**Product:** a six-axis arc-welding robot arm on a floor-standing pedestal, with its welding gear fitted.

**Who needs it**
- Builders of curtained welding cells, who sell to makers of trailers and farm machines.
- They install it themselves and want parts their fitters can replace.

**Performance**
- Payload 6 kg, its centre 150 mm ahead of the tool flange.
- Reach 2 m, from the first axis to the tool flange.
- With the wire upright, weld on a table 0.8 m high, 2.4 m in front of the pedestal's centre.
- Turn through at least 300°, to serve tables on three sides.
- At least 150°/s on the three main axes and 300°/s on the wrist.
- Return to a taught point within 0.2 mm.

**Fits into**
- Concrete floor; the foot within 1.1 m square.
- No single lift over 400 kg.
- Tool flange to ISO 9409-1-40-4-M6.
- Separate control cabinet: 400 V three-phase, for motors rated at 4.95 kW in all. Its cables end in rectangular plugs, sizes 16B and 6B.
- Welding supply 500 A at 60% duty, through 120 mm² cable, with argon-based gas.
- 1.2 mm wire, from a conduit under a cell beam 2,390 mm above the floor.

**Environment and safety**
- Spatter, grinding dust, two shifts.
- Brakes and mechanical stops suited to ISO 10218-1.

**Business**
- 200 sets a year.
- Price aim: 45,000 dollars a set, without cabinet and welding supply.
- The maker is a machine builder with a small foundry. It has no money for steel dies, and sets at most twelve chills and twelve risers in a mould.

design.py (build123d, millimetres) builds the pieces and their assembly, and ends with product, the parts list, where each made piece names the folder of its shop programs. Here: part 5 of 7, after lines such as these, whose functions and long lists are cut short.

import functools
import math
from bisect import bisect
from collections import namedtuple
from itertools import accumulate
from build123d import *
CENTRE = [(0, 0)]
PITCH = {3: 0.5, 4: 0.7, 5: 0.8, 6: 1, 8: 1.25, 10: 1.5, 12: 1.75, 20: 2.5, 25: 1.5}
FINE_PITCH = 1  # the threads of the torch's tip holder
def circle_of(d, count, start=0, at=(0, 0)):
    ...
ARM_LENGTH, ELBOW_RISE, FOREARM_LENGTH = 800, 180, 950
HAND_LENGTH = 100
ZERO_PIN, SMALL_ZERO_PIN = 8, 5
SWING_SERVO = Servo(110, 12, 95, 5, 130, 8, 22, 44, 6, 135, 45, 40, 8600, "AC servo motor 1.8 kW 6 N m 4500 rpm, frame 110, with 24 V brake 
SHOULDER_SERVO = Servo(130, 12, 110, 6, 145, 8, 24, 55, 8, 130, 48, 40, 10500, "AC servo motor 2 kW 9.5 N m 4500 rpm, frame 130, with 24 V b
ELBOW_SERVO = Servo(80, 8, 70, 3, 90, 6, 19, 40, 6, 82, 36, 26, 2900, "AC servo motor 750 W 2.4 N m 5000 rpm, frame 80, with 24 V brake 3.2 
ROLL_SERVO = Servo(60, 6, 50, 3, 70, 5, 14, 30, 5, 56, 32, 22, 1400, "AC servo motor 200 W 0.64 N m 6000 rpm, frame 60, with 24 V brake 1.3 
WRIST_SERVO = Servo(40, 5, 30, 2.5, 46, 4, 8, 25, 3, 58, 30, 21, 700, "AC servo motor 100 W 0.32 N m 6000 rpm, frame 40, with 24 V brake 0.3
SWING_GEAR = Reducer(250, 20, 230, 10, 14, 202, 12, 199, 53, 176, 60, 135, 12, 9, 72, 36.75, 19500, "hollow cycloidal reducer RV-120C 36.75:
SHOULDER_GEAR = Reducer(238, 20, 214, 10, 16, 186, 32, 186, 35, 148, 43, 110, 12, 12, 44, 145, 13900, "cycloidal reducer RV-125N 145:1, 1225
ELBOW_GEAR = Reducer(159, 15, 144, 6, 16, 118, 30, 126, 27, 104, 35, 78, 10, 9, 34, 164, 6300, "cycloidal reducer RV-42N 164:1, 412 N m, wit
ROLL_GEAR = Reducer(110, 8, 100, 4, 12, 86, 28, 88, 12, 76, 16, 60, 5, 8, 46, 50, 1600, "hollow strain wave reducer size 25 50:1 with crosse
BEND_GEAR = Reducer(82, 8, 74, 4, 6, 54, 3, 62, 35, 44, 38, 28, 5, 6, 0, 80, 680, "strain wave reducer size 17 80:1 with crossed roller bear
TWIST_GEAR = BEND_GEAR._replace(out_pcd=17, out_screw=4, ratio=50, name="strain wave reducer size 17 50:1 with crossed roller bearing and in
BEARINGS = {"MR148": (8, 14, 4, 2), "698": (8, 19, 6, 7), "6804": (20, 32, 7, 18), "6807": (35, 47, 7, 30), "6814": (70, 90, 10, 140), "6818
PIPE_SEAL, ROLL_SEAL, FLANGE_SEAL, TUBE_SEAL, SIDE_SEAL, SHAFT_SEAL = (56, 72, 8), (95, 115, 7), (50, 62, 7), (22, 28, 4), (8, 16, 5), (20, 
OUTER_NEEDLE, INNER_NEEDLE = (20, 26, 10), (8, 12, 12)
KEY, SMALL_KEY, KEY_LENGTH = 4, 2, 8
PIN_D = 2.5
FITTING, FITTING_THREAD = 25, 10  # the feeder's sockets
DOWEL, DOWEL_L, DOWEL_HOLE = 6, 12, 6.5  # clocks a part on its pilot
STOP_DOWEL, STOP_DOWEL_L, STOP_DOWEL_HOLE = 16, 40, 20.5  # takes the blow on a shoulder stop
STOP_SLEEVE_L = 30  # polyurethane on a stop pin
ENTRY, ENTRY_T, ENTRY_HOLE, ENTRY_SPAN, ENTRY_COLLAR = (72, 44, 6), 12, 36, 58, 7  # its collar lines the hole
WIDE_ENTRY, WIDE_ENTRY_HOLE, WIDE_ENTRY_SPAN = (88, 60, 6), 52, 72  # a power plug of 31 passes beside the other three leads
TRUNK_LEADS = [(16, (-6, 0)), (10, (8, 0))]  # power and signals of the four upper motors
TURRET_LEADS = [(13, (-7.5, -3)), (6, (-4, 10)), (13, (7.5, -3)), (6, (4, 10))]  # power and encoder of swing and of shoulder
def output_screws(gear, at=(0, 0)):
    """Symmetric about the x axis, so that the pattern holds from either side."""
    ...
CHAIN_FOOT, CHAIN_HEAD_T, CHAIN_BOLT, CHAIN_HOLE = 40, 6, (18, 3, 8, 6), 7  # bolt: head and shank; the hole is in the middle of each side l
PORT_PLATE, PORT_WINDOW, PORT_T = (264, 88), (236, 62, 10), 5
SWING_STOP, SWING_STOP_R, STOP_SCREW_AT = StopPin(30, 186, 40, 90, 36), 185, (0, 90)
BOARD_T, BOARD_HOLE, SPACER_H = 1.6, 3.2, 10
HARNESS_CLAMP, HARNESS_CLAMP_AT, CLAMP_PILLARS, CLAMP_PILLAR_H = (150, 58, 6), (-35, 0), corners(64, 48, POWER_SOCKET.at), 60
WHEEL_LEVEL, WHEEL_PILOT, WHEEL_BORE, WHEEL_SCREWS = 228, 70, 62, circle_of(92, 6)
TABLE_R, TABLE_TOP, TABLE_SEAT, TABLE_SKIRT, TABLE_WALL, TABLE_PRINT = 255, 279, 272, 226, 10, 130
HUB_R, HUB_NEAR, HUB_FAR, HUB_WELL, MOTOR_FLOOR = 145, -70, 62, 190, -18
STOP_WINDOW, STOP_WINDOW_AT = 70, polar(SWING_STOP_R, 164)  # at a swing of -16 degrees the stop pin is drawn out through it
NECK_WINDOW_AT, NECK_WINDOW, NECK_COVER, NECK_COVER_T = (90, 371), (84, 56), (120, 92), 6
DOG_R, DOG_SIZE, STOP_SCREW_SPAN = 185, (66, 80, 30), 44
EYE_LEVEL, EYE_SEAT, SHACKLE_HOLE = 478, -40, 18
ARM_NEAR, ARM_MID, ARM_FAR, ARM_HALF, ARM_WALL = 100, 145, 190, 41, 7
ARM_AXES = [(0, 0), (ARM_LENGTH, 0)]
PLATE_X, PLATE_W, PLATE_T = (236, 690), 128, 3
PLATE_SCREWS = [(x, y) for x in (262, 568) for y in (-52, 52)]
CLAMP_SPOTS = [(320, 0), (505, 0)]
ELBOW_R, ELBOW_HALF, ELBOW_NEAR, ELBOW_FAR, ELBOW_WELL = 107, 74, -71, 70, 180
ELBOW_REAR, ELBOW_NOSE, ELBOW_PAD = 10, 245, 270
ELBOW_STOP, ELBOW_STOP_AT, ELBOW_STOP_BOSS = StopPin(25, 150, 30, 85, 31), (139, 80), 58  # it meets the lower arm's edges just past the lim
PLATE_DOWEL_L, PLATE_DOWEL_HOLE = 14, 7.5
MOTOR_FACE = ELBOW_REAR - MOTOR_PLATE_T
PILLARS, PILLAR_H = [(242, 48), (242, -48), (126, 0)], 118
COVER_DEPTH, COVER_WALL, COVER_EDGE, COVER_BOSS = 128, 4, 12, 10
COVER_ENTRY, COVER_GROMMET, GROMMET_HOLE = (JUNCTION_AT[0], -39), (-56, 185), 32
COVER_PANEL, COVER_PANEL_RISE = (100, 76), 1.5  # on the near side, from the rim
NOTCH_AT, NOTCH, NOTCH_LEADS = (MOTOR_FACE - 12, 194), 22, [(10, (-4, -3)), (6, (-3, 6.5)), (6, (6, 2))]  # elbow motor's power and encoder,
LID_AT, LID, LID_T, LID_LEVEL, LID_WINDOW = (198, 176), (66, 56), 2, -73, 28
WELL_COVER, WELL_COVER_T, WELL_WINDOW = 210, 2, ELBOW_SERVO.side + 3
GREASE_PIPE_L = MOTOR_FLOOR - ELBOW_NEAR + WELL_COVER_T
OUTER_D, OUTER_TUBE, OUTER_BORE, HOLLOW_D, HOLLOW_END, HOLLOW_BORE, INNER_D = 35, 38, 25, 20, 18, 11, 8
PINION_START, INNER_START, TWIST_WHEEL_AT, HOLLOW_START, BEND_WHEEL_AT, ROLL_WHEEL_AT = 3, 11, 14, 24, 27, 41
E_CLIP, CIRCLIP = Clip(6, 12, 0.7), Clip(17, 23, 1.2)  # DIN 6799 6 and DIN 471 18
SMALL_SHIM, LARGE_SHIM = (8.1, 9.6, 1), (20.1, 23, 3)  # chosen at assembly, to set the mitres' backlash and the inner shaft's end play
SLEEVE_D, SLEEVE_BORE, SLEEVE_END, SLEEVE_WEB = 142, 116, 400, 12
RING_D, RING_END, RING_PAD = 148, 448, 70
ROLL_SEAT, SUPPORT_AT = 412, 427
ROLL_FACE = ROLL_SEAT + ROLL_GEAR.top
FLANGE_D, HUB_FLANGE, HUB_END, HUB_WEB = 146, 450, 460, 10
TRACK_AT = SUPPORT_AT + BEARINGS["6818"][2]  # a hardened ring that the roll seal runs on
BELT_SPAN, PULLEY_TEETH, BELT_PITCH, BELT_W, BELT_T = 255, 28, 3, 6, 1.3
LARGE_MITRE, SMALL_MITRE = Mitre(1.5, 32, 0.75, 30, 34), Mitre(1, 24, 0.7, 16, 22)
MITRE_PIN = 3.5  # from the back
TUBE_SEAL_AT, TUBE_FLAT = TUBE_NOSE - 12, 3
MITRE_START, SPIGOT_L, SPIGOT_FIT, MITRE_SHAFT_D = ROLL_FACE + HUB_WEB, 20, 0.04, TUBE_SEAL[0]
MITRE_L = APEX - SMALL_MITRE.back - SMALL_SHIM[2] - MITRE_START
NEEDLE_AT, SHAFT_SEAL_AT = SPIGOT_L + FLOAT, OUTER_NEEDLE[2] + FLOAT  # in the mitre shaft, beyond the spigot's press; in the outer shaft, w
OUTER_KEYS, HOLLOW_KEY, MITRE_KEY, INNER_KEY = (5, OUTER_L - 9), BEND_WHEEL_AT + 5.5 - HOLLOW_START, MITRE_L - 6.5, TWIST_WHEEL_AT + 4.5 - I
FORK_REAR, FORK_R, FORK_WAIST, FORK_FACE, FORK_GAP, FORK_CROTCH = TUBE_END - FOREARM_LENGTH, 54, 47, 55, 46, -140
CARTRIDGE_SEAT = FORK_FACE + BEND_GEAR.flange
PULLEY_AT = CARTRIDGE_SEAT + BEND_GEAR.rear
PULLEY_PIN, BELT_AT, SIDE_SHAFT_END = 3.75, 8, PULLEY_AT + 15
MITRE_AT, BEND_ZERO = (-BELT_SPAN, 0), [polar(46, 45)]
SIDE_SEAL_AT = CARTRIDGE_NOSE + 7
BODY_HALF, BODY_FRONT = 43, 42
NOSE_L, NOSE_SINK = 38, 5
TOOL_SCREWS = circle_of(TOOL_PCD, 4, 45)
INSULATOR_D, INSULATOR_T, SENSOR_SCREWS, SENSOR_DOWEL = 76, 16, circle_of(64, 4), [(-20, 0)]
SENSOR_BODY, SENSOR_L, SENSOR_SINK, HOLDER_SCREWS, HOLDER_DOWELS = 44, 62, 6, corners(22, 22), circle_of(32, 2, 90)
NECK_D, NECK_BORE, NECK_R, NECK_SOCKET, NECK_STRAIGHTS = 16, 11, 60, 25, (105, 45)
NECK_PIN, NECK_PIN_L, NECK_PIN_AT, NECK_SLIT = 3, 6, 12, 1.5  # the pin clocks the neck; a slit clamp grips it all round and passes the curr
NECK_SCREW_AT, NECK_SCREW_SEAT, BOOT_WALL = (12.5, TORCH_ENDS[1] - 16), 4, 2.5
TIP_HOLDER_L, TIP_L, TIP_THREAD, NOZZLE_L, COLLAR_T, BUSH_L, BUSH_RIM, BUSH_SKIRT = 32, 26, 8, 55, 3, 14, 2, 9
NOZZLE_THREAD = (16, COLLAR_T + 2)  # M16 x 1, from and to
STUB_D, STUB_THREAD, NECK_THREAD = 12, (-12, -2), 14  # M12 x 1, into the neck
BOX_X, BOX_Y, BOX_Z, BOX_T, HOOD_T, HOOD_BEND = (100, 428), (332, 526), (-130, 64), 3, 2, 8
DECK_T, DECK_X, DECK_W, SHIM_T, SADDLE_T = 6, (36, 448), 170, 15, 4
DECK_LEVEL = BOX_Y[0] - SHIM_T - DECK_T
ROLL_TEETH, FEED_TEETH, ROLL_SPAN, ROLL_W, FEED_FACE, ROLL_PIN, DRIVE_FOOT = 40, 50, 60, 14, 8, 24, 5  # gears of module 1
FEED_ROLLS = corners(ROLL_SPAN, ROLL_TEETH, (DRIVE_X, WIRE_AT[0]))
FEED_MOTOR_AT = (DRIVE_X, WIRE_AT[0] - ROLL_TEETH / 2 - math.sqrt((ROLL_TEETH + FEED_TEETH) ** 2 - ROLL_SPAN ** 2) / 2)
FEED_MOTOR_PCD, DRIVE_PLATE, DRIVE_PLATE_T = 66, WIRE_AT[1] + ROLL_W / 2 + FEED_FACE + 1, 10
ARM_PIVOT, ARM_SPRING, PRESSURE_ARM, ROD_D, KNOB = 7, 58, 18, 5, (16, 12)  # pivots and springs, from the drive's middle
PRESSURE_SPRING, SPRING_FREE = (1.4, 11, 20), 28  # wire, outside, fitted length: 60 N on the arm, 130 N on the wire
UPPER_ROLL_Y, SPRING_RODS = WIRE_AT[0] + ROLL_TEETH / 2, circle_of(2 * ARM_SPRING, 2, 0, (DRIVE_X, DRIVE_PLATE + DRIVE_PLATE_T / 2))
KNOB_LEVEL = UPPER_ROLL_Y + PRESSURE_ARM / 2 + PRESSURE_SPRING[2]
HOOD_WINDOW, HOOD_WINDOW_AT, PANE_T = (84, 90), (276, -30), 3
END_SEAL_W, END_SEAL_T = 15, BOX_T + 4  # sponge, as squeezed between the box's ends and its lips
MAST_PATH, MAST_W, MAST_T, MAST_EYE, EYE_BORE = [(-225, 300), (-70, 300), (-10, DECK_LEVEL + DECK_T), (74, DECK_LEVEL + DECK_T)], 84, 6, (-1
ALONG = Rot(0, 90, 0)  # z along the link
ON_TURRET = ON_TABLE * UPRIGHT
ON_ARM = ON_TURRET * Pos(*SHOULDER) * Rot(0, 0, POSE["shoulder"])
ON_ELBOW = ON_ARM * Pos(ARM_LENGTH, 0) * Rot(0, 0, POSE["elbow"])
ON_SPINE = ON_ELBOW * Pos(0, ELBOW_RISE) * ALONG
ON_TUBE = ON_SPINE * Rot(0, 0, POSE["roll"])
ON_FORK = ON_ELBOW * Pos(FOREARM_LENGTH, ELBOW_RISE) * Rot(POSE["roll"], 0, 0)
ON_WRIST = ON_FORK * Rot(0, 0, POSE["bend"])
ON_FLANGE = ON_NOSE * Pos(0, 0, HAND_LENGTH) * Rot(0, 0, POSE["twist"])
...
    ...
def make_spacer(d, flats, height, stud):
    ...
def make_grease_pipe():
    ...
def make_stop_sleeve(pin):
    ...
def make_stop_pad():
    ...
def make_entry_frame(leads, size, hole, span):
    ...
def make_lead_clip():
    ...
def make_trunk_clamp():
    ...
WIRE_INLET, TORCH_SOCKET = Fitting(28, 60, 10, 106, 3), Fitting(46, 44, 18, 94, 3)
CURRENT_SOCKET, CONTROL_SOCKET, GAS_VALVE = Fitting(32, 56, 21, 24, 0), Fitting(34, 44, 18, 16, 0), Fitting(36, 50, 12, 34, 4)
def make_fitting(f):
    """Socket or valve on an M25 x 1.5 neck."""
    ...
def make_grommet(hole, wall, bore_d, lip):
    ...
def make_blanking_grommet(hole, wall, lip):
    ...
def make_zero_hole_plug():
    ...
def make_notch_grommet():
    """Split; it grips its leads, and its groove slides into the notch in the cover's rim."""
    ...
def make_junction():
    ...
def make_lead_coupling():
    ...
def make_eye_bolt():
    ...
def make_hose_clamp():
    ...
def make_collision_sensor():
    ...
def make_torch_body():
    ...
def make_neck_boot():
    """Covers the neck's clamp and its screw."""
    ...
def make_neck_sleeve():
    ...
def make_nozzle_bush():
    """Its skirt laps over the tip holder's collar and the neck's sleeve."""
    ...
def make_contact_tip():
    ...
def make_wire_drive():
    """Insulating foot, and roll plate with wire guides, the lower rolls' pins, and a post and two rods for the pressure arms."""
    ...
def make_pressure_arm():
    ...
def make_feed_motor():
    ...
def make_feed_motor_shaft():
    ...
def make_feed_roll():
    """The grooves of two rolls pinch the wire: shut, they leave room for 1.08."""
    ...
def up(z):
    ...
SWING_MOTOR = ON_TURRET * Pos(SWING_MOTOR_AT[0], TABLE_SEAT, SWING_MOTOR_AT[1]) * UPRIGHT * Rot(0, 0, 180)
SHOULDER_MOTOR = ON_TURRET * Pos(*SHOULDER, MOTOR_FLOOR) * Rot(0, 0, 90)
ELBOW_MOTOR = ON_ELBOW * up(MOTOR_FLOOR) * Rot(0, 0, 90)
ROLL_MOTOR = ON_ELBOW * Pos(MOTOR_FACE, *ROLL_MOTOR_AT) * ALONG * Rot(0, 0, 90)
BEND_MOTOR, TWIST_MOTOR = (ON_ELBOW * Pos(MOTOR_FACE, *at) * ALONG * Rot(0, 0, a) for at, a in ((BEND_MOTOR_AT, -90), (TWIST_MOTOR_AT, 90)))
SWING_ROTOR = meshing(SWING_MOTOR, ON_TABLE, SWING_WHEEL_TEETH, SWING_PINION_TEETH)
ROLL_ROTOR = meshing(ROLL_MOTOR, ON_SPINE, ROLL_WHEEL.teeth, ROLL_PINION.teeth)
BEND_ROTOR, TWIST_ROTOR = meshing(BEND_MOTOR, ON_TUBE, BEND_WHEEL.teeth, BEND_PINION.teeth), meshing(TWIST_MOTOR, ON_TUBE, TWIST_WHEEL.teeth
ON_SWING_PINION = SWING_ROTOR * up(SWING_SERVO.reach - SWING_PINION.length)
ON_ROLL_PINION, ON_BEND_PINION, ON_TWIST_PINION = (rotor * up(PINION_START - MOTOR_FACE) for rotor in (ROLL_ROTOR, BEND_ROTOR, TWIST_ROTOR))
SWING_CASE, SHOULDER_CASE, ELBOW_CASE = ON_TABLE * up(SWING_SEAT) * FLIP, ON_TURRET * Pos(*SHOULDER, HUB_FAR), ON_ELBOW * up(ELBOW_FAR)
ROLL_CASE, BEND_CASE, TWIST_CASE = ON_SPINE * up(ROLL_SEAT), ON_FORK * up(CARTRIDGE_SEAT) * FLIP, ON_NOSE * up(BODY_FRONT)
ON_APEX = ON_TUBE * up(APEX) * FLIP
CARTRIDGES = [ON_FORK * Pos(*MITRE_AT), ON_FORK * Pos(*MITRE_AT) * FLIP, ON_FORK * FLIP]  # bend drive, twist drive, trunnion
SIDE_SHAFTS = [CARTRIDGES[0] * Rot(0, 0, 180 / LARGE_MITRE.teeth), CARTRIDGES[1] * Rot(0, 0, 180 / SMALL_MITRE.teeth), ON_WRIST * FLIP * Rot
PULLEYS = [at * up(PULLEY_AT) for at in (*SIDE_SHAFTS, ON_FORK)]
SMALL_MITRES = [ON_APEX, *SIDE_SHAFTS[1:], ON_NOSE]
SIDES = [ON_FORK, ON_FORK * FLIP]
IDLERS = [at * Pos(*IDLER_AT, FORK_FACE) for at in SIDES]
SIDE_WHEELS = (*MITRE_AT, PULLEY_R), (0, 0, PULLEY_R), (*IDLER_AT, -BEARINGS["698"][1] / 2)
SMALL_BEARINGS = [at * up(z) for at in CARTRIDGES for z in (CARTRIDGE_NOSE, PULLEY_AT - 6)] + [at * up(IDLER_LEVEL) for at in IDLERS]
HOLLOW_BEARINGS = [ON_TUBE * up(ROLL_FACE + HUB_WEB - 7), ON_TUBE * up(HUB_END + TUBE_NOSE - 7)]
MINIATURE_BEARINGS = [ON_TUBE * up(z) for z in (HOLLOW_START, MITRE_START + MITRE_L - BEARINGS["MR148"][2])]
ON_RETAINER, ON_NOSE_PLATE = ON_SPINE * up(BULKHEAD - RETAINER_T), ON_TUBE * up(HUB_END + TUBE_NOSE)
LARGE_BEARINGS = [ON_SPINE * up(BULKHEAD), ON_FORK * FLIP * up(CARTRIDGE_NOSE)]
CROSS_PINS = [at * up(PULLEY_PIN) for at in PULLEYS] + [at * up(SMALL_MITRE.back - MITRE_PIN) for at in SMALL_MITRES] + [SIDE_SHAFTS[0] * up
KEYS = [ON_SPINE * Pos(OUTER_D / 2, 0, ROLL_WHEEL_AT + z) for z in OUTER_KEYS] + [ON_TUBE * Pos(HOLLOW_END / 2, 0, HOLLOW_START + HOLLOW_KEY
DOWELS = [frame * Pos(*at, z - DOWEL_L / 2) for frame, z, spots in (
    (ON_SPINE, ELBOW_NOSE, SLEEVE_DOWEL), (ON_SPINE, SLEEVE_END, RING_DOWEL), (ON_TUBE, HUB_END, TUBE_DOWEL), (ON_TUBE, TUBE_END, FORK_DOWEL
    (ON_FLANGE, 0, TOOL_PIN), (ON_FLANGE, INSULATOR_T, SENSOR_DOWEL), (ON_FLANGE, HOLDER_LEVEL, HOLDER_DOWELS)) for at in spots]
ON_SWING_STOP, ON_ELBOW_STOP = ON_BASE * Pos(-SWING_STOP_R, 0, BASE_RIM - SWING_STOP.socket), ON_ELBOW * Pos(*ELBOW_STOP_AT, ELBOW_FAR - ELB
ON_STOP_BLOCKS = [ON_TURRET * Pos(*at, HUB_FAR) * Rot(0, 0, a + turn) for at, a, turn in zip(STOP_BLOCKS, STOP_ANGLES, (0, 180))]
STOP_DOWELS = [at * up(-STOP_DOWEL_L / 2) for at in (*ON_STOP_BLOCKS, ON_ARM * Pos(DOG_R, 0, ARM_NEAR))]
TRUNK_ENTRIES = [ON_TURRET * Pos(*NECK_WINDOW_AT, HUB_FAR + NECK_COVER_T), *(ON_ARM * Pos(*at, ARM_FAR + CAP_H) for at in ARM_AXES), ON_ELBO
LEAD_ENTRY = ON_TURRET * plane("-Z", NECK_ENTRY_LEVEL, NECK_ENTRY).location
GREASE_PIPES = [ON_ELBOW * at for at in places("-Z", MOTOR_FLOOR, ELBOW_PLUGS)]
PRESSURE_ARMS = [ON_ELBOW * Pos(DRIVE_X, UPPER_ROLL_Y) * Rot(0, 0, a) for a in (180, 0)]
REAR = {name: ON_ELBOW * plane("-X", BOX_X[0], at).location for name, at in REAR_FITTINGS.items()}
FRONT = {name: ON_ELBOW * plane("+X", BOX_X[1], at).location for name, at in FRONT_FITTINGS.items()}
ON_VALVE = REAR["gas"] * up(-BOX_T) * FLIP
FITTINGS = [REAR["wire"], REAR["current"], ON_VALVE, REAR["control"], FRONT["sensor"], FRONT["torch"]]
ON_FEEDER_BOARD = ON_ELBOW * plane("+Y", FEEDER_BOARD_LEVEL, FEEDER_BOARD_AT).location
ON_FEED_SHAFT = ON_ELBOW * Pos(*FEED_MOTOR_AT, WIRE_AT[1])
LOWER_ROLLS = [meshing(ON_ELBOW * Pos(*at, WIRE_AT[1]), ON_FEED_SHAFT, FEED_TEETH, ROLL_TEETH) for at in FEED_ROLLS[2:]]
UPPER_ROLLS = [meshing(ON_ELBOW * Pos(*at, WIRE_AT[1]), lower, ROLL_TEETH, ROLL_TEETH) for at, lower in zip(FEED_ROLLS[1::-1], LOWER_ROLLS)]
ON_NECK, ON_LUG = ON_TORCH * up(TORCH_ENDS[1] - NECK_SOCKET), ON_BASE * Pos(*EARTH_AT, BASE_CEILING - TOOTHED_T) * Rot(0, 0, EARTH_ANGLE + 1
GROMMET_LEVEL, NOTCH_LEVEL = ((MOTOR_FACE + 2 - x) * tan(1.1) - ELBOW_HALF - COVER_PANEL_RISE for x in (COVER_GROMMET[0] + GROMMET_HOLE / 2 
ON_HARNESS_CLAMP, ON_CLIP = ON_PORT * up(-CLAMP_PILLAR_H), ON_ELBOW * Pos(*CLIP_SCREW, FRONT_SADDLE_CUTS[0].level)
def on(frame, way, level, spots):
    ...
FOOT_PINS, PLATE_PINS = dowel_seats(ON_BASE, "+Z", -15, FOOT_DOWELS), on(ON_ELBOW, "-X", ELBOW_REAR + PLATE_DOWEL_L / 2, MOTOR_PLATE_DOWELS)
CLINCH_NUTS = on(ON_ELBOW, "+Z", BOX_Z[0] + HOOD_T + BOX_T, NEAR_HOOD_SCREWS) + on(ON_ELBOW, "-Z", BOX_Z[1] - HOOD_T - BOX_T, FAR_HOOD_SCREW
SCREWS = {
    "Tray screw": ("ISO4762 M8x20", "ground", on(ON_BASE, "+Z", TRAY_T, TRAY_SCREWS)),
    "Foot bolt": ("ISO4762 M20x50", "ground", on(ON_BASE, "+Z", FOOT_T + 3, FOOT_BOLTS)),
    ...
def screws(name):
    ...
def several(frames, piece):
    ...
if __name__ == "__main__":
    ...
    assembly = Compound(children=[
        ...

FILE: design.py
        SWING_MOTOR * make_servo_encoder(SWING_SERVO),  # Swing motor encoder-1
        SWING_ROTOR * make_servo_rotor(SWING_SERVO),  # Swing motor rotor-1
        ON_SWING_PINION * make_swing_pinion(),  # Swing pinion-1
        ON_TURRET * Pos(*NECK_WINDOW_AT, HUB_FAR) * make_neck_cover(),  # Neck cover-1
        *several(TRUNK_ENTRIES, make_entry_frame(TRUNK_LEADS, ENTRY, ENTRY_HOLE, ENTRY_SPAN)),  # Trunk entry
        LEAD_ENTRY * make_entry_frame(TURRET_LEADS, WIDE_ENTRY, WIDE_ENTRY_HOLE, WIDE_ENTRY_SPAN),  # Lead entry-1
        *several(ON_STOP_BLOCKS, make_stop_block()),  # Stop block
        *several(ON_STOP_BLOCKS, make_stop_pad()),  # Stop pad
        *several(STOP_DOWELS, make_pin(STOP_DOWEL, STOP_DOWEL_L)),  # Stop dowel
        ON_TURRET * plane("-X", EYE_SEAT, (EYE_LEVEL, 0)).location * make_eye_bolt(),  # Eye bolt-1
        ON_TURRET * Pos(0, TABLE_SEAT) * make_chain_driver(),  # Chain driver-1
        ON_TURRET * make_motor_guard(),  # Motor guard-1
        SHOULDER_MOTOR * make_servo_stator(SHOULDER_SERVO),  # Shoulder motor stator-1
        SHOULDER_MOTOR * make_servo_brake(SHOULDER_SERVO),  # Shoulder motor brake-1
        SHOULDER_MOTOR * make_servo_encoder(SHOULDER_SERVO),  # Shoulder motor encoder-1
        SHOULDER_MOTOR * make_servo_rotor(SHOULDER_SERVO),  # Shoulder motor rotor-1
        SHOULDER_MOTOR * make_input_gear(SHOULDER_GEAR, SHOULDER_SERVO),  # Shoulder reducer input-1
        SHOULDER_CASE * make_cycloid_case(SHOULDER_GEAR),  # Shoulder reducer case-1
        ON_ARM * up(HUB_FAR) * make_cycloid_output(SHOULDER_GEAR),  # Shoulder reducer output-1
        SHOULDER_CASE * up(-6.3) * make_o_ring(SHOULDER_GEAR),  # Shoulder O-ring-1
        ON_ARM * make_lower_arm(),  # Lower arm-1
        ON_ARM * up(ARM_NEAR - PLATE_T) * make_arm_plate(),  # Arm plate-1
        *several(on(ON_ARM, "-Z", ARM_NEAR - PLATE_T, PLATE_SCREWS), make_ring(8.4, 24, 2)),  # Plate washer
        *several(on(ON_ARM, "+Z", ARM_FAR, ARM_AXES), make_arm_cap()),  # Arm cap
        ON_ARM * Pos(DOG_R, 0, ARM_NEAR) * FLIP * make_stop_dog(),  # Stop dog-1
        *several(on(ON_ARM, "+Z", ARM_FAR, CLAMP_SPOTS), make_hose_clamp()),  # Hose clamp
        ON_ARM * Pos(ARM_LENGTH, 0, ELBOW_FAR) * make_cycloid_output(ELBOW_GEAR),  # Elbow reducer output-1
        ELBOW_CASE * make_cycloid_case(ELBOW_GEAR),  # Elbow reducer case-1
        ELBOW_CASE * up(-6.3) * make_o_ring(ELBOW_GEAR),  # Elbow O-ring-1
        ELBOW_MOTOR * make_input_gear(ELBOW_GEAR, ELBOW_SERVO),  # Elbow reducer input-1
        ELBOW_MOTOR * make_servo_stator(ELBOW_SERVO),  # Elbow motor stator-1
        ELBOW_MOTOR * make_servo_brake(ELBOW_SERVO),  # Elbow motor brake-1
        ELBOW_MOTOR * make_servo_encoder(ELBOW_SERVO),  # Elbow motor encoder-1
        ELBOW_MOTOR * make_servo_rotor(ELBOW_SERVO),  # Elbow motor rotor-1
        ON_ELBOW * make_elbow_housing(),  # Elbow housing-1
        ON_ELBOW_STOP * make_elbow_stop_pin(),  # Elbow stop pin-1

        ON_ELBOW_STOP * up(ELBOW_STOP.length - STOP_SLEEVE_L) * make_stop_sleeve(ELBOW_STOP),  # Elbow stop sleeve-1
        *several(GREASE_PIPES, make_grease_pipe()),  # Grease pipe
        ON_ELBOW * up(ELBOW_NEAR - WELL_COVER_T) * make_well_cover(),  # Well cover-1
        ON_ELBOW * up(ELBOW_NEAR - WELL_COVER_T) * make_lead_coupling(),  # Lead coupling-1
        ON_ELBOW * up(LID_LEVEL - LID_T) * make_inspection_lid(),  # Inspection lid-1
        ON_ELBOW * make_motor_plate(),  # Motor plate-1
        *several(PLATE_PINS, make_pin(DOWEL, PLATE_DOWEL_L)),  # Plate dowel
        *several(on(ON_ELBOW, "-X", MOTOR_FACE, PILLARS), make_spacer(5, 8, PILLAR_H, 10)),  # Cover pillar
        ON_ELBOW * make_junction(),  # Junction block-1
        ON_ELBOW * make_motor_cover(),  # Motor cover-1
        ON_ELBOW * plane("-Z", GROMMET_LEVEL, COVER_GROMMET).location * make_blanking_grommet(GROMMET_HOLE, COVER_WALL + COVER_PANEL_RISE + 0.9, 10),  # Cover grommet-1
        ON_ELBOW * Pos(*NOTCH_AT, NOTCH_LEVEL) * make_notch_grommet(),  # Notch grommet-1
        ROLL_MOTOR * make_servo_stator(ROLL_SERVO),  # Roll motor stator-1
        ROLL_MOTOR * make_servo_brake(ROLL_SERVO),  # Roll motor brake-1
        ROLL_MOTOR * make_servo_encoder(ROLL_SERVO),  # Roll motor encoder-1
        ROLL_ROTOR * make_servo_rotor(ROLL_SERVO),  # Roll motor rotor-1
        *several((BEND_MOTOR, TWIST_MOTOR), make_servo_stator(WRIST_SERVO)),  # Wrist motor stator
        *several((BEND_MOTOR, TWIST_MOTOR), make_servo_brake(WRIST_SERVO)),  # Wrist motor brake
        *several((BEND_MOTOR, TWIST_MOTOR), make_servo_encoder(WRIST_SERVO)),  # Wrist motor encoder
        *several((BEND_ROTOR, TWIST_ROTOR), make_servo_rotor(WRIST_SERVO)),  # Wrist motor rotor
        ON_ROLL_PINION * make_roll_pinion(),  # Roll pinion-1
        ON_BEND_PINION * make_bend_pinion(),  # Bend pinion-1
        ON_TWIST_PINION * make_twist_pinion(),  # Twist pinion-1
        ON_SPINE * up(ROLL_WHEEL_AT) * make_roll_wheel(),  # Roll wheel-1
        ON_TUBE * up(BEND_WHEEL_AT) * make_bend_wheel(),  # Bend wheel-1
        ON_TUBE * up(TWIST_WHEEL_AT) * make_twist_wheel(),  # Twist wheel-1
        ON_TUBE * up(BEND_WHEEL_AT - CIRCLIP.width) * make_clip(CIRCLIP, 3),  # Circlip-1
        ON_TUBE * up(TWIST_WHEEL_AT - E_CLIP.width) * make_clip(E_CLIP, 5.2),  # E-clip-1
        ON_SPINE * up(ROLL_WHEEL_AT) * make_outer_shaft(),  # Outer shaft-1
        ON_TUBE * up(HOLLOW_START) * make_hollow_shaft(),  # Hollow shaft-1
        ON_TUBE * up(MITRE_START) * make_mitre_shaft(),  # Mitre shaft-1
        ON_TUBE * up(INNER_START) * make_inner_shaft(),  # Inner shaft-1
        ON_RETAINER * make_bearing_retainer(),  # Bearing retainer-1
        ON_NOSE_PLATE * make_nose_plate(),  # Nose plate-1
        ON_NOSE_PLATE * make_ring(*LARGE_SHIM),  # Large shim-1
        *several((ON_TUBE * up(z) for z in (HOLLOW_START - SMALL_SHIM[2], MITRE_START + MITRE_L)), make_ring(*SMALL_SHIM)),  # Small shim
        *several(MINIATURE_BEARINGS, make_inner_ring("MR148")),  # Miniature bearing inner
        *several(MINIATURE_BEARINGS, make_outer_ring("MR148")),  # Miniature bearing outer
        *several(KEYS, make_key(KEY)),  # Key
        ON_TUBE * Pos(INNER_D / 2, 0, INNER_START + INNER_KEY) * make_key(SMALL_KEY),  # Small key-1
        ON_SPINE * up(ROLL_WHEEL_AT) * make_needle_bearing(OUTER_NEEDLE),  # Outer needle bearing-1
        ON_SPINE * up(ROLL_WHEEL_AT + SHAFT_SEAL_AT + SHAFT_SEAL[2]) * FLIP * make_lip_seal(SHAFT_SEAL),  # Shaft seal-1
        ON_TUBE * up(MITRE_START + NEEDLE_AT) * make_needle_bearing(INNER_NEEDLE),  # Inner needle bearing-1
        *several(LARGE_BEARINGS, make_inner_ring("6807")),  # Large bearing inner
        *several(LARGE_BEARINGS, make_outer_ring("6807")),  # Large bearing outer
        *several(HOLLOW_BEARINGS, make_inner_ring("6804")),  # Shaft bearing inner
        *several(HOLLOW_BEARINGS, make_outer_ring("6804")),  # Shaft bearing outer
        *several(SMALL_BEARINGS, make_inner_ring("698")),  # Small bearing inner
        *several(SMALL_BEARINGS, make_outer_ring("698")),  # Small bearing outer
        ON_SPINE * up(ELBOW_NOSE) * make_sleeve(),  # Sleeve-1
        ON_SPINE * up(SLEEVE_END) * make_nose_ring(),  # Nose ring-1
        ROLL_CASE * make_wave_case(ROLL_GEAR),  # Roll reducer case-1
        ON_TUBE * up(ROLL_SEAT) * make_wave_output(ROLL_GEAR),  # Roll reducer output-1
        ROLL_CASE * make_roll_generator(),  # Roll reducer input-1
        ON_SPINE * up(SUPPORT_AT) * make_inner_ring("6818"),  # Support bearing inner-1
        ON_SPINE * up(SUPPORT_AT) * make_outer_ring("6818"),  # Support bearing outer-1
        ON_SPINE * up(RING_END - 1) * FLIP * make_lip_seal(ROLL_SEAL),  # Roll seal-1
        ON_TUBE * up(ROLL_FACE) * make_forearm_hub(),  # Forearm hub-1
        ON_TUBE * up(TRACK_AT) * make_seal_track(),  # Seal track-1
        ON_TUBE * up(HUB_END) * make_forearm_tube(),  # Forearm tube-1
        ON_TUBE * up(HUB_END + TUBE_SEAL_AT) * make_lip_seal(TUBE_SEAL),  # Tube seal-1
        ON_FORK * make_wrist_fork(),  # Wrist fork-1
        ON_FORK * plane("-Z", -FORK_FACE, *BEND_ZERO).location * make_zero_hole_plug(),  # Zero hole plug-1
        *several((at * up(FORK_FACE) for at in SIDES), make_side_cover()),  # Side cover
        *several(CARTRIDGES, make_bearing_cartridge()),  # Bearing cartridge
        *several((at * up(SIDE_SEAL_AT + SIDE_SEAL[2]) * FLIP for at in CARTRIDGES), make_lip_seal(SIDE_SEAL)),  # Side seal
        SIDE_SHAFTS[0] * make_bend_shaft(),  # Bend shaft-1
        *several(SIDE_SHAFTS[1:], make_cross_shaft()),  # Cross shaft
        ON_APEX * make_mitre(LARGE_MITRE, HOLLOW_D),  # Hollow mitre gear-1
        SIDE_SHAFTS[0] * make_mitre(LARGE_MITRE, INNER_D),  # Large mitre gear-1
        *several(SMALL_MITRES, make_mitre(SMALL_MITRE, INNER_D)),  # Small mitre gear
        *several(PULLEYS[:2], make_pulley(True)),  # Pulley
        *several(PULLEYS[2:], make_pulley(False)),  # Open pulley
        *several((at * ALONG * up(-8) for at in CROSS_PINS), make_pin(PIN_D, 16)),  # Cross pin
        *several((at * up(PULLEY_AT + BELT_AT) for at in SIDES), make_belt(*SIDE_WHEELS)),  # Toothed belt
        *several(IDLERS, make_idler_post()),  # Idler post
        BEND_CASE * make_wave_case(BEND_GEAR),  # Bend reducer case-1
        ON_WRIST * up(CARTRIDGE_SEAT) * FLIP * make_wave_output(BEND_GEAR),  # Bend reducer output-1
        BEND_CASE * make_wave_generator(BEND_GEAR, CARTRIDGE_SEAT - SIDE_SHAFT_END, -BEND_GEAR.rear - PULLEY_PIN, 0),  # Bend reducer input-1
        ON_WRIST * make_wrist_body(),  # Wrist body-1
        TWIST_CASE * make_wave_case(TWIST_GEAR),  # Twist reducer case-1
        ON_FLANGE * up(BODY_FRONT - HAND_LENGTH) * make_wave_output(TWIST_GEAR),  # Twist reducer output-1
        TWIST_CASE * make_wave_generator(TWIST_GEAR, 10 - BODY_FRONT, SMALL_MITRE.back - MITRE_PIN - BODY_FRONT, SMALL_MITRE.back - BODY_FRONT),  # Twist reducer input-1
        TWIST_CASE * up(TWIST_GEAR.flange) * make_nose_cap(),  # Nose cap-1
        TWIST_CASE * up(TWIST_GEAR.flange + NOSE_L - 1) * FLIP * make_lip_seal(FLANGE_SEAL),  # Flange seal-1
        ON_FLANGE * make_tool_flange(),  # Tool flange-1
        *several(DOWELS, make_pin(DOWEL, DOWEL_L)),  # Dowel
        ON_FLANGE * make_insulating_flange(),  # Insulating flange-1
        *several(on(ON_FLANGE, "+Z", INSULATOR_T - 9, TOOL_SCREWS), make_ring(6.4, 12, 1.6)),  # Tool washer
        ON_FLANGE * up(INSULATOR_T) * make_collision_sensor(),  # Collision sensor-1
        ON_FLANGE * make_torch_holder(),  # Torch holder-1
        ON_TORCH * make_torch_body(),  # Torch body-1
        ON_NECK * make_torch_neck(),  # Torch neck-1
        ON_NECK * make_neck_sleeve(),  # Neck sleeve-1
        ON_NECK * plane("-X", (NECK_PIN_L - NECK_D) / 2, (0, NECK_PIN_AT)).location * make_pin(NECK_PIN, NECK_PIN_L),  # Neck pin-1
        ON_TORCH * make_neck_boot(),  # Neck boot-1
        ON_TIP * make_tip_holder(),  # Tip holder-1
        ON_TIP * up(TIP_HOLDER_L) * make_contact_tip(),  # Contact tip-1
        ON_TIP * up(COLLAR_T) * make_nozzle_bush(),  # Nozzle bush-1
        ON_TIP * up(COLLAR_T + BUSH_RIM) * make_gas_nozzle(),  # Gas nozzle-1
        ON_ELBOW * make_rear_saddle(),  # Rear saddle-1
        ON_ELBOW * make_front_saddle(),  # Front saddle-1
        ON_CLIP * make_lead_clip(),  # Lead clip-1
        ON_ELBOW * Pos(0, DECK_LEVEL) * make_feeder_deck(),  # Feeder deck-1
        ON_ELBOW * Pos(0, DECK_LEVEL) * make_trunk_clamp(),  # Trunk clamp-1
        ON_ELBOW * Pos(0, DECK_LEVEL + DECK_T) * make_feeder_insulator(),  # Feeder insulator-1
        ON_ELBOW * make_feeder_box(),  # Feeder box-1
        *several(CLINCH_NUTS, make_clinch_nut()),  # Clinch nut
        ON_ELBOW * make_feeder_hood(),  # Feeder hood-1
        *several((ON_ELBOW * Pos(x, 0, 0) for x in (BOX_X[0] + BOX_T, BOX_X[1] - BOX_T - END_SEAL_T)), make_end_seal()),  # End seal
        ON_ELBOW * plane("-Y", BOX_Y[1] - HOOD_T, HOOD_WINDOW_AT).location * make_hood_window(),  # Hood window-1
        ON_ELBOW * make_wire_drive(),  # Wire drive-1
        *several(PRESSURE_ARMS, make_pressure_arm()),  # Pressure arm
        *several(on(ON_ELBOW, "+Y", KNOB_LEVEL - PRESSURE_SPRING[2], SPRING_RODS), make_ring(PRESSURE_SPRING[1] - 2 * PRESSURE_SPRING[0], *PRESSURE_SPRING[1:])),  # Pressure spring
        *several(on(ON_ELBOW, "+Y", KNOB_LEVEL, SPRING_RODS), make_ring(ROD_D, *KNOB, 1)),  # Pressure knob
        ON_ELBOW * Pos(*FEED_MOTOR_AT, DRIVE_PLATE + DRIVE_PLATE_T) * make_feed_motor(),  # Feed motor-1
        ON_FEED_SHAFT * make_feed_motor_shaft(),  # Feed motor shaft-1
        *several(LOWER_ROLLS + UPPER_ROLLS, make_feed_roll()),  # Feed roll
        REAR["wire"] * make_fitting(WIRE_INLET),  # Wire inlet-1
        REAR["current"] * make_fitting(CURRENT_SOCKET),  # Current socket-1
        ON_VALVE * make_fitting(GAS_VALVE),  # Gas valve-1
        *several((REAR["control"], FRONT["sensor"]), make_fitting(CONTROL_SOCKET)),  # Control socket
        FRONT["torch"] * make_fitting(TORCH_SOCKET),  # Torch socket-1
        *several((at * up(-BOX_T) * FLIP for at in FITTINGS), make_nut(FITTING, 31, 5)),  # Lock nut
        ON_FEEDER_BOARD * make_feeder_board(),  # Feeder board-1
        ON_ELBOW * make_hose_mast(),  # Hose mast-1
        ON_ELBOW * plane("+Y", MAST_PATH[0][1] + MAST_T, MAST_EYE).location * make_grommet(EYE_BORE, MAST_T, EYE_BORE - 6, 12),  # Hose eye-1
        *screws("Tray screw"),  # Tray screw
        *screws("Foot bolt"),  # Foot bolt
        *screws("Swing output screw"),  # Swing output screw
        *screws("Pipe screw"),  # Pipe screw
        *screws("Stop pin screw"),  # Stop pin screw
        *screws("Base plug"),  # Base plug
        *screws("Swing drain plug"),  # Swing drain plug
        *screws("Connector plate screw"),  # Connector plate screw
        *screws("Socket screw"),  # Socket screw
        *screws("Harness clamp screw"),  # Harness clamp screw
        *screws("Earth screw"),  # Earth screw
        *screws("Battery board screw"),  # Battery board screw
        *screws("Chain foot screw"),  # Chain foot screw
        *screws("Station screw"),  # Station screw
        *screws("Supply box screw"),  # Supply box screw
        *screws("Swing wheel screw"),  # Swing wheel screw
        *screws("Swing pinion screw"),  # Swing pinion screw
        *screws("Shoulder input screw"),  # Shoulder input screw
        *screws("Elbow input screw"),  # Elbow input screw
        *screws("Roll pinion screw"),  # Roll pinion screw
        *screws("Bend pinion screw"),  # Bend pinion screw
        *screws("Twist pinion screw"),  # Twist pinion screw
        *screws("Swing case screw"),  # Swing case screw
        *screws("Swing motor screw"),  # Swing motor screw
        *screws("Swing grease plug"),  # Swing grease plug
        *screws("Shoulder case screw"),  # Shoulder case screw
        *screws("Shoulder motor screw"),  # Shoulder motor screw
        *screws("Shoulder grease plug"),  # Shoulder grease plug
        *screws("Stop block screw"),  # Stop block screw
        *screws("Neck plug"),  # Neck plug
        *screws("Neck cover screw"),  # Neck cover screw
        *screws("Neck entry screw"),  # Neck entry screw
        *screws("Driver screw"),  # Driver screw
        *screws("Chain head screw"),  # Chain head screw
        *screws("Guard screw"),  # Guard screw
        *screws("Shoulder output screw"),  # Shoulder output screw
        *screws("Elbow output screw"),  # Elbow output screw
        *screws("Arm cap screw"),  # Arm cap screw
        *screws("Cap entry screw"),  # Cap entry screw
        *screws("Arm plate screw"),  # Arm plate screw
        *screws("Stop dog screw"),  # Stop dog screw
        *screws("Hose clamp screw"),  # Hose clamp screw
        *screws("Elbow case screw"),  # Elbow case screw
        *screws("Elbow motor screw"),  # Elbow motor screw
        *screws("Elbow grease plug"),  # Elbow grease plug
        *screws("Well cover screw"),  # Well cover screw
        *screws("Lid screw"),  # Lid screw
        *screws("Gear room plug"),  # Gear room plug
        *screws("Housing plug"),  # Housing plug
        *screws("Motor plate screw"),  # Motor plate screw
        *screws("Roll motor screw"),  # Roll motor screw
        *screws("Wrist motor screw"),  # Wrist motor screw
        *screws("Motor cover screw"),  # Motor cover screw
        *screws("Cover entry screw"),  # Cover entry screw
        *screws("Retainer screw"),  # Retainer screw
        *screws("Sleeve screw"),  # Sleeve screw
        *screws("Nose ring screw"),  # Nose ring screw
        *screws("Roll case screw"),  # Roll case screw
        *screws("Rear saddle screw"),  # Rear saddle screw
        *screws("Front saddle screw"),  # Front saddle screw
        *screws("Clip screw"),  # Clip screw
        *screws("Deck screw"),  # Deck screw
        *screws("Insulator screw"),  # Insulator screw
        *screws("Mast screw"),  # Mast screw
        *screws("Trunk clamp screw"),  # Trunk clamp screw
        *screws("Wire drive screw"),  # Wire drive screw
        *screws("Feed motor screw"),  # Feed motor screw
        *screws("Feed roll screw"),  # Feed roll screw
        *screws("Feeder board screw"),  # Feeder board screw
        *screws("Hood screw"),  # Hood screw
        *screws("Roll output screw"),  # Roll output screw
        *screws("Tube screw"),  # Tube screw
        *screws("Fork screw"),  # Fork screw
        *screws("Nose plate screw"),  # Nose plate screw
        *screws("Fork grease plug"),  # Fork grease plug
        *screws("Cartridge screw"),  # Cartridge screw
        *screws("Bend case screw"),  # Bend case screw
        *screws("Idler screw"),  # Idler screw
        *screws("Side cover screw"),  # Side cover screw
        *screws("Bend output screw"),  # Bend output screw
        *screws("Wrist grease plug"),  # Wrist grease plug
        *screws("Nose cap screw"),  # Nose cap screw
        *screws("Twist output screw"),  # Twist output screw
        *screws("Tool screw"),  # Tool screw
        *screws("Sensor screw"),  # Sensor screw
        *screws("Holder screw"),  # Holder screw
        *screws("Clamp screw"),  # Clamp screw
        *screws("Neck screw"),  # Neck screw
    ])

    # ------------------------------------------------------------ the product
    def made(material, finish):
        return {"material": material, "finish": finish}

    def bought(name, finish, grams, material="steel C45", **more):
        return {"bought": name, "finish": finish, "grams": grams, "material": material, **more}

    def thread(d, start, end, male=False, pitch=None):
        return {"male": male, "d": d, "pitch": pitch or PITCH[d], "from": list(start), "to": list(end)}

    def tapped(d, spots, level, depth):
        return [thread(d, (*s, level), (*s, level - depth)) for s in spots]

    def servo(name, s):
        shares = {"stator": (0.5, "black paint"), "rotor": (0.22, "steel"), "brake": (0.22, "#2a2a2c paint"), "encoder": (0.06, "#6b5a40 plastic")}
        parts = {f"{name} motor {part}": bought(s.name, finish, round(s.grams * share)) for part, (share, finish) in shares.items()}
        if centre_thread(s):
            parts[f"{name} motor rotor"]["threads"] = tapped(s.screw, CENTRE, s.reach, centre_thread(s)[1])
        return parts

    def reducer(name, g, **more):
        case, output, drive = (round(share * g.grams) for share in ((0.28, 0.65, 0.07) if "cycloidal" in g.name else (0.52, 0.33, 0.15)))
        return {f"{name} reducer case": bought(g.name, "blackened steel", case), f"{name} reducer input": bought(g.name, "steel", drive, **more),
                f"{name} reducer output": bought(g.name, "steel", output, threads=tapped(g.out_screw, output_screws(g), g.top, output_depth(g)))}

    def bearing(name, size):
        return {f"{name} {ring}": bought(f"ball bearing {size}-2RS C3", "steel", BEARINGS[size][3] / 2, "bearing steel 100Cr6") for ring in ("inner", "outer")}

    def fitting(name, finish, grams, material="brass C360"):
        return bought(name, finish, grams, material, threads=[thread(FITTING, (0, 0, 0), (0, 0, -FITTING_THREAD), True)])

    def spacer(d, height, stud, grams, kind="hexagon spacer"):
        return bought(f"{kind} M{d}x{height}, male and female", "zinc steel", grams, threads=[thread(d, (0, 0, 0), (0, 0, -stud), True), *tapped(d, CENTRE, height, min(3 * d, height - 2))])

    def lip_seal(size, grams):
        return bought("lip seal {}x{}x{}".format(*size), "black rubber", grams, "rubber NBR")

    GREY, DARK_GREY, BLUE, BLACK, STEEL = "#87909a paint", "#5d666d paint", "#1f3055 paint", "#26272b paint", "mild steel S235"
    MADE = {
        **{n: made(STEEL, BLUE) for n in ("Floor plate", "Cheek", "Front wall", "Back wall", "Gusset", "Top plate")},
        **{n: made(STEEL, "#3c4a66 paint") for n in ("Chain tray", "Guide drum", "Tray rim", "Drum post", "Chain shelf")},
        **{n: made(STEEL, BLACK) for n in ("Motor guard", "Rear saddle", "Front saddle", "Feeder deck", "Hose mast")},
        "Chain driver": made("structural steel S355", BLACK),
        **{n: made("steel DC01", BLACK) for n in ("Feeder box", "Feeder hood")},
        **{n: made(STEEL, GREY) for n in ("Connector plate", "Neck cover", "Arm plate", "Well cover", "Inspection lid")},
        "Base": made("cast iron", GREY),
        **{n: made("ductile iron", GREY) for n in ("Turret", "Lower arm")},
        **{n: made("aluminium A356", GREY) for n in ("Elbow housing", "Wrist fork", "Side cover")},
        "Motor cover": made("aluminium A356", DARK_GREY),
        **{n: made("aluminium 6061-T6", GREY) for n in ("Arm cap", "Nose ring", "Forearm hub", "Forearm tube", "Wrist body", "Nose cap")},
        "Sleeve": made("aluminium 6061-T6", DARK_GREY),
        **{n: made("aluminium 6061-T6", "aluminium") for n in ("Motor plate", "Idler post", "Torch holder")},
        **{n: made("alloy steel 42CrMo4", "steel") for n in ("Swing wheel", "Swing pinion", "Roll pinion", "Roll wheel", "Bend pinion", "Bend wheel", "Twist pinion", "Twist wheel", "Mitre shaft", "Tool flange")},
        **{n: made("steel C45", "steel") for n in ("Cable pipe", "Outer shaft", "Bearing cartridge", "Bend shaft", "Cross shaft")},
        **{n: made("bearing steel 100Cr6", "steel") for n in ("Hollow shaft", "Inner shaft", "Seal track")},
        **{n: made("steel C45", "zinc steel") for n in ("Stop dog", "Stop block", "Swing stop pin", "Elbow stop pin")},
        **{n: made(STEEL, "steel") for n in ("Bearing retainer", "Nose plate")},
        **{n: made("phenolic laminate", "#6a4426 plastic") for n in ("Insulating flange", "Feeder insulator")},
        "Gas nozzle": made("copper", "copper"),
        "Torch neck": {**made("copper", "copper"), "threads": [thread(STUB_D, *((NECK_END * up(z)).position for z in (0, -NECK_THREAD)), pitch=FINE_PITCH)]},
        "Tip holder": {**made("copper", "copper"), "threads": [thread(d, *((0, 0, z) for z in ends), True, FINE_PITCH) for d, ends in ((NECK_D, NOZZLE_THREAD), (STUB_D, STUB_THREAD))]},
        "Hood window": made("acrylic", "clear"), "Pipe guide": made("acetal (POM)", "white plastic"),
        **{n: made("FR4", "green") for n in ("Battery board", "Feeder board")},
    }
    FEED = "four-roll wire drive for 1.2 mm wire, 20 m/min, on an insulating foot, with two sprung pressure arms, DC gear motor 42 V 100 W and encoder"
    CHAIN = "circular energy chain 85x42, R110, filled with welding cable 120 mm2, gas hose and control cable"
    BOUGHT = {
        **servo("Swing", SWING_SERVO), **servo("Shoulder", SHOULDER_SERVO), **servo("Elbow", ELBOW_SERVO), **servo("Roll", ROLL_SERVO), **servo("Wrist", WRIST_SERVO),
        **reducer("Swing", SWING_GEAR, threads=tapped(6, WHEEL_SCREWS, WHEEL_LEVEL, 15)), **reducer("Shoulder", SHOULDER_GEAR), **reducer("Elbow", ELBOW_GEAR),
        **reducer("Roll", ROLL_GEAR), **reducer("Bend", BEND_GEAR), **reducer("Twist", TWIST_GEAR),

        **bearing("Wheel bearing", "6814"), **bearing("Support bearing", "6818"), **bearing("Large bearing", "6807"), **bearing("Shaft bearing", "6804"), **bearing("Small bearing", "698"),
        **bearing("Miniature bearing", "MR148"),
        **{f"{n} O-ring": {"bought": f"ORING {g.spigot - 4}x{O_RING}"} for n, g in (("Swing", SWING_GEAR), ("Shoulder", SHOULDER_GEAR), ("Elbow", ELBOW_GEAR))},
        **{name: {"bought": spec} for name, (spec, _, _) in SCREWS.items()},
        "Outer needle bearing": bought("needle bearing HK2010", "steel", 12), "Inner needle bearing": bought("sealed needle bearing HK0812-2RS", "steel", 3.3),
        "Pipe seal": lip_seal(PIPE_SEAL, 22), "Roll seal": lip_seal(ROLL_SEAL, 50), "Flange seal": lip_seal(FLANGE_SEAL, 14), "Tube seal": lip_seal(TUBE_SEAL, 2), "Side seal": lip_seal(SIDE_SEAL, 2),
        "Shaft seal": lip_seal(SHAFT_SEAL, 2),
        "Hollow mitre gear": bought("hardened and ground Zerol mitre gear, module 1.5, 32 teeth, bore 20 with keyway", "steel", 90),
        "Large mitre gear": bought("hardened and ground Zerol mitre gear, module 1.5, 32 teeth, bore 8", "steel", 115),
        "Small mitre gear": bought("hardened and ground Zerol mitre gear, module 1, 24 teeth, bore 8", "steel", 22),
        "Pulley": bought(f"toothed pulley HTD 3M, {PULLEY_TEETH} teeth, bore 8", "aluminium", 17, "aluminium 6061-T6"),
        "Open pulley": bought(f"toothed pulley HTD 3M, {PULLEY_TEETH} teeth, bore 8, with one flange", "aluminium", 16, "aluminium 6061-T6"),
        "Toothed belt": bought("toothed belt HTD 597-3M-6, 3 mm pitch", "black rubber", 9, "rubber CR"),
        "Key": bought("parallel key DIN 6885 4x4x8", "steel", 1), "Small key": bought("parallel key DIN 6885 2x2x8", "steel", 0.3),
        "E-clip": {"bought": "DIN6799 6"}, "Circlip": bought("circlip DIN 471 18", "blackened steel", 1, "spring steel"),
        "Small shim": bought("bearing shim, bore 8, 0.8 to 1.2 thick", "steel", 0.2), "Large shim": bought("ground setting ring, bore 20, 2.8 to 3.2 thick", "steel", 2.4),
        "Cross pin": bought("spring pin ISO 8752 2.5x16", "blackened steel", 0.4, "spring steel"),
        "Foot dowel": {"bought": "ISO2338 12x30"}, "Plate dowel": {"bought": f"ISO2338 {DOWEL}x{PLATE_DOWEL_L}"}, "Dowel": {"bought": f"ISO2338 {DOWEL}x{DOWEL_L}"},
        "Stop dowel": {"bought": f"ISO2338 {STOP_DOWEL}x{STOP_DOWEL_L}"}, "Neck pin": bought(f"spring pin ISO 8752 {NECK_PIN}x{NECK_PIN_L}", "steel", 0.2, "spring steel"),
        "Foot diamond pin": bought("diamond locating pin 12x30", "steel", 22),
        "Stop nut": {"bought": "ISO7040 M6"}, "Earth washer": bought("toothed washer DIN 6797 M5", "zinc steel", 0.3), "Clinch nut": {"bought": "CLINCH M4"}, "Earth lug": bought("ring terminal M5 for 4 mm2", "zinc steel", 2, "copper"),
        "Foot washer": {"bought": "ISO7089 M20"}, "Tool washer": {"bought": "ISO7089 M6"}, "Plate washer": bought("large washer ISO 7093 M8", "blackened steel", 6),
        "Board spacer": spacer(3, SPACER_H, 3, 2), "Cover pillar": spacer(5, PILLAR_H, 10, 50), "Clamp pillar": spacer(5, CLAMP_PILLAR_H, PORT_T, 25), "Grease pipe": spacer(8, GREASE_PIPE_L, 8, 32, "grease extension"),
        "Stop pad": bought("polyurethane buffer pad 62x30x35, 90 Shore A", "black plastic", 78, "TPU"),
        **{f"{n} stop sleeve": bought(f"polyurethane sleeve {pin.d}x{pin.sleeve}x{STOP_SLEEVE_L}, 95 Shore A", "black plastic", 10, "TPU") for n, pin in (("Swing", SWING_STOP), ("Elbow", ELBOW_STOP))},
        "Eye bolt": bought("eye bolt DIN 580 M12", "zinc steel", 180, threads=[thread(12, (0, 0, 0), (0, 0, -20), True)]),
        "Trunk entry": bought("split cable entry frame with gripping inserts for 16 and 10", "black plastic", 40, "PA6"),
        "Lead entry": bought("split cable entry frame with gripping inserts for 13, 13, 6 and 6", "black plastic", 70, "PA6"),
        "Harness clamp": bought("split cable clamp frame with gripping inserts for 16, 13, 13, 10, 6, 6 and 4", "black plastic", 105, "PA6"),
        "Lead clip": bought("cable clip for a lead of 6", "black plastic", 1, "PA6"),
        "Trunk clamp": bought("twin cable clamp for 16 and 10", "black plastic", 28, "PA6"),
        "Lock nut": bought("lock nut M25x1.5", "brass", 10, "brass C360", threads=tapped(FITTING, CENTRE, 5, 5)),
        "Table grommet": bought(f"blanking grommet for a hole of {STOP_WINDOW}", "#6b6b66 rubber", 48, "rubber NBR"),
        "Notch grommet": bought("split slide-in grommet that grips 10, 6 and 6", "#8a7a5a rubber", 6, "rubber NBR"),
        "Cover grommet": bought("blanking grommet for a hole of 32", "#3a3a3a rubber", 18, "rubber NBR"), "Hose eye": bought("hose grommet for a hole of 60", "black rubber", 30, "rubber NBR"),
        "Zero hole plug": bought(f"push-in sealing plug for a hole of {SMALL_ZERO_PIN}", "black rubber", 0.3, "rubber NBR"),
        "Battery grommet": bought("cable grommet for a hole of 8", "black rubber", 1, "rubber NBR"),
        "Hose clamp": bought("conduit holder NW 36", "black plastic", 60, "PA6"),
        "Power socket": bought("keyed robot socket size 16B, 40 poles and earth, 500 V 16 A, for motors and brakes", "zinc steel", 260, "aluminium A380"),
        "Signal socket": bought("keyed robot socket size 6B, 24 poles and screen, for the encoders", "zinc steel", 150, "aluminium A380"),
        "Encoder battery": bought("encoder battery case with two lithium cells ER6 3.6 V", "black plastic", 70, "ABS"),
        "Junction block": bought("junction block with two keyed plugs and moulded-in leads for four servo motors, 400 V 16 A", "#777777 plastic", 80, "PA6"),
        "Lead coupling": bought("keyed plug coupling for a servo motor's power and encoder, 400 V 16 A", "#b08a52 plastic", 45, "PA6"),
        "Energy chain": bought(CHAIN, "#3d3732 plastic", 7000, "PA6-GF30"), "Chain bolt": bought(CHAIN, "zinc steel", 8),
        "Chain head": bought(CHAIN, "zinc steel", 310, threads=tapped(6, CHAIN_HEAD_ON_BASE, TABLE_SEAT, CHAIN_HEAD_T)),
        "Supply box": bought("junction box for welding current 500 A, gas and feeder control", DARK_GREY, 3000, STEEL),
        "Cleaning station": bought("pneumatic torch cleaning station with reamer, wire cutter and spray, 24 V", BLACK, 12000, "aluminium 6061-T6"),
        **{name: bought("spring balancer 2 to 3 kg with 2 m of cord and a clamp for a wire conduit", *look) for name, *look in (
            ("Conduit hanger", "brass", 500, "brass C360"), ("Conduit balancer", "black plastic", 650, "PA6"))},
        "Wire coupling": bought("insulated quick coupling for a wire conduit, with flange", "black plastic", 110, "PA6"),
        "Wire drive": bought(FEED, "aluminium", 1100, "aluminium A380", threads=tapped(8, FEED_ROLLS[2:], DRIVE_PLATE - ROLL_PIN, -15)
                             + [thread(ROD_D, *(point("+Y", KNOB_LEVEL + y, at) for y in (-10, KNOB[1])), True) for at in SPRING_RODS]),
        "Pressure arm": bought(FEED, "aluminium", 70, "aluminium A380", threads=tapped(8, [(ROLL_SPAN / 2, 0)], DRIVE_PLATE - ROLL_PIN, -15)),
        "Pressure spring": bought(f"compression spring {PRESSURE_SPRING[0]}x{PRESSURE_SPRING[1]}, free length {SPRING_FREE}, 7.4 N/mm", "steel", 3, "spring steel"),
        "Pressure knob": bought("knurled knob M5 with locking insert", "black plastic", 6, "PA6", threads=tapped(ROD_D, CENTRE, KNOB[1], KNOB[1])),
        "Feed motor": bought(FEED, "black paint", 1250, threads=tapped(5, circle_of(FEED_MOTOR_PCD, 2), 0, -14)),
        "Feed motor shaft": bought(FEED, "steel", 160), "Feed roll": bought(FEED, "steel", 190),
        "Wire inlet": fitting("insulated wire inlet with quick coupling", "black plastic", 120), "Current socket": fitting("insulated welding cable socket 500 A with plug", "black rubber", 220),
        "Gas valve": fitting("gas solenoid valve 24 V 5 W", "black plastic", 180), "Control socket": fitting("keyed control socket, 12 poles, with plug", "black plastic", 60, "PA6"),
        "Torch socket": fitting("insulated torch central connector 500 A", "black plastic", 380),
        "Collision sensor": bought("torch collision sensor with two 24 V switches", "black paint", 620, "aluminium 6061-T6", threads=tapped(5, HOLDER_SCREWS, SENSOR_L, 14)),
        "Torch body": bought("insulated torch cable head, 500 A at 60% duty, with keyed, sealed neck clamp", "black plastic", 420, "brass C360",
                             threads=[thread(4, *(point("+Y", y, NECK_SCREW_AT) for y in (-NECK_SLIT / 2, -12)))]),
        "Neck boot": bought("insulating boot for a torch's neck clamp", "black rubber", 14, "silicone"),
        "End seal": bought("closed-cell silicone sponge seal, 8 thick, cut to shape", "black rubber", 14, "silicone"),
        "Neck sleeve": bought("glass-fibre silicone sleeve, bore 16", "black rubber", 10, "silicone"),
        "Nozzle bush": bought("screw-on nozzle insulator M16x1, glass-silicone on a brass insert, with spring rings", "#d8d2c4 plastic", 12, "brass C360",
                              threads=[thread(NECK_D, (0, 0, NOZZLE_THREAD[1] - COLLAR_T + 1), (0, 0, BUSH_L), pitch=FINE_PITCH)]),
        "Contact tip": bought("contact tip M8 for 1.2 mm wire", "copper", 19, "copper", threads=[thread(TIP_THREAD, (0, 0, 0), (0, 0, -TIP_THREAD), True)]),
    }

    def one(*names):
        """Copies by name; a name without a number is the first copy."""
        return [n if n[-1].isdigit() else f"{n}-1" for n in names]

    def each(name, *numbers):
        return [f"{name}-{k}" for k in numbers or range(1, len(SCREWS[name][2]) + 1)]

    def motor_case(name, k=1):
        return [f"{name} motor {part}-{k}" for part in ("stator", "brake", "encoder")]

    def whole_motor(name, k=1):
        return motor_case(name, k) + [f"{name} motor rotor-{k}"]

    def rings(name, k=1):
        return [f"{name} inner-{k}", f"{name} outer-{k}"]

    def spot(frame, x=0, y=0, z=0):
        return [round(v, 3) for v in (frame * Pos(x, y, z)).position]

    def heading(frame, x, y, z):
        return [round(v, 6) for v in ((frame * Pos(x, y, z)).position - frame.position).normalized()]

    def toward(frame, way="+Z"):
        return heading(frame, *WAYS[way])

    BODIES = {
        "ground": one("Base"),
        "hanger": one("Conduit hanger"),
        "turret": one("Turret", "Table grommet", "Swing reducer case", "Swing O-ring", "Wheel bearing outer", "Pipe seal", "Neck cover", "Eye bolt", "Chain driver", "Chain head", "Motor guard", "Shoulder reducer case", "Shoulder O-ring")
        + motor_case("Swing") + motor_case("Shoulder") + one("Trunk entry", "Lead entry") + each("Stop block", 1, 2) + each("Stop pad", 1, 2) + each("Stop dowel", 1, 2),
        "swing wheel": one("Swing wheel", "Swing reducer input", "Wheel bearing inner"),
        "swing rotor": one("Swing motor rotor", "Swing pinion"),
        "shoulder rotor": one("Shoulder motor rotor", "Shoulder reducer input"),
        "lower arm": one("Lower arm", "Shoulder reducer output", "Elbow reducer output", "Arm plate", "Stop dog", "Stop dowel-3") + each("Arm cap", 1, 2) + each("Trunk entry", 2, 3) + each("Hose clamp", 1, 2)
        + each("Plate washer", 1, 2, 3, 4),
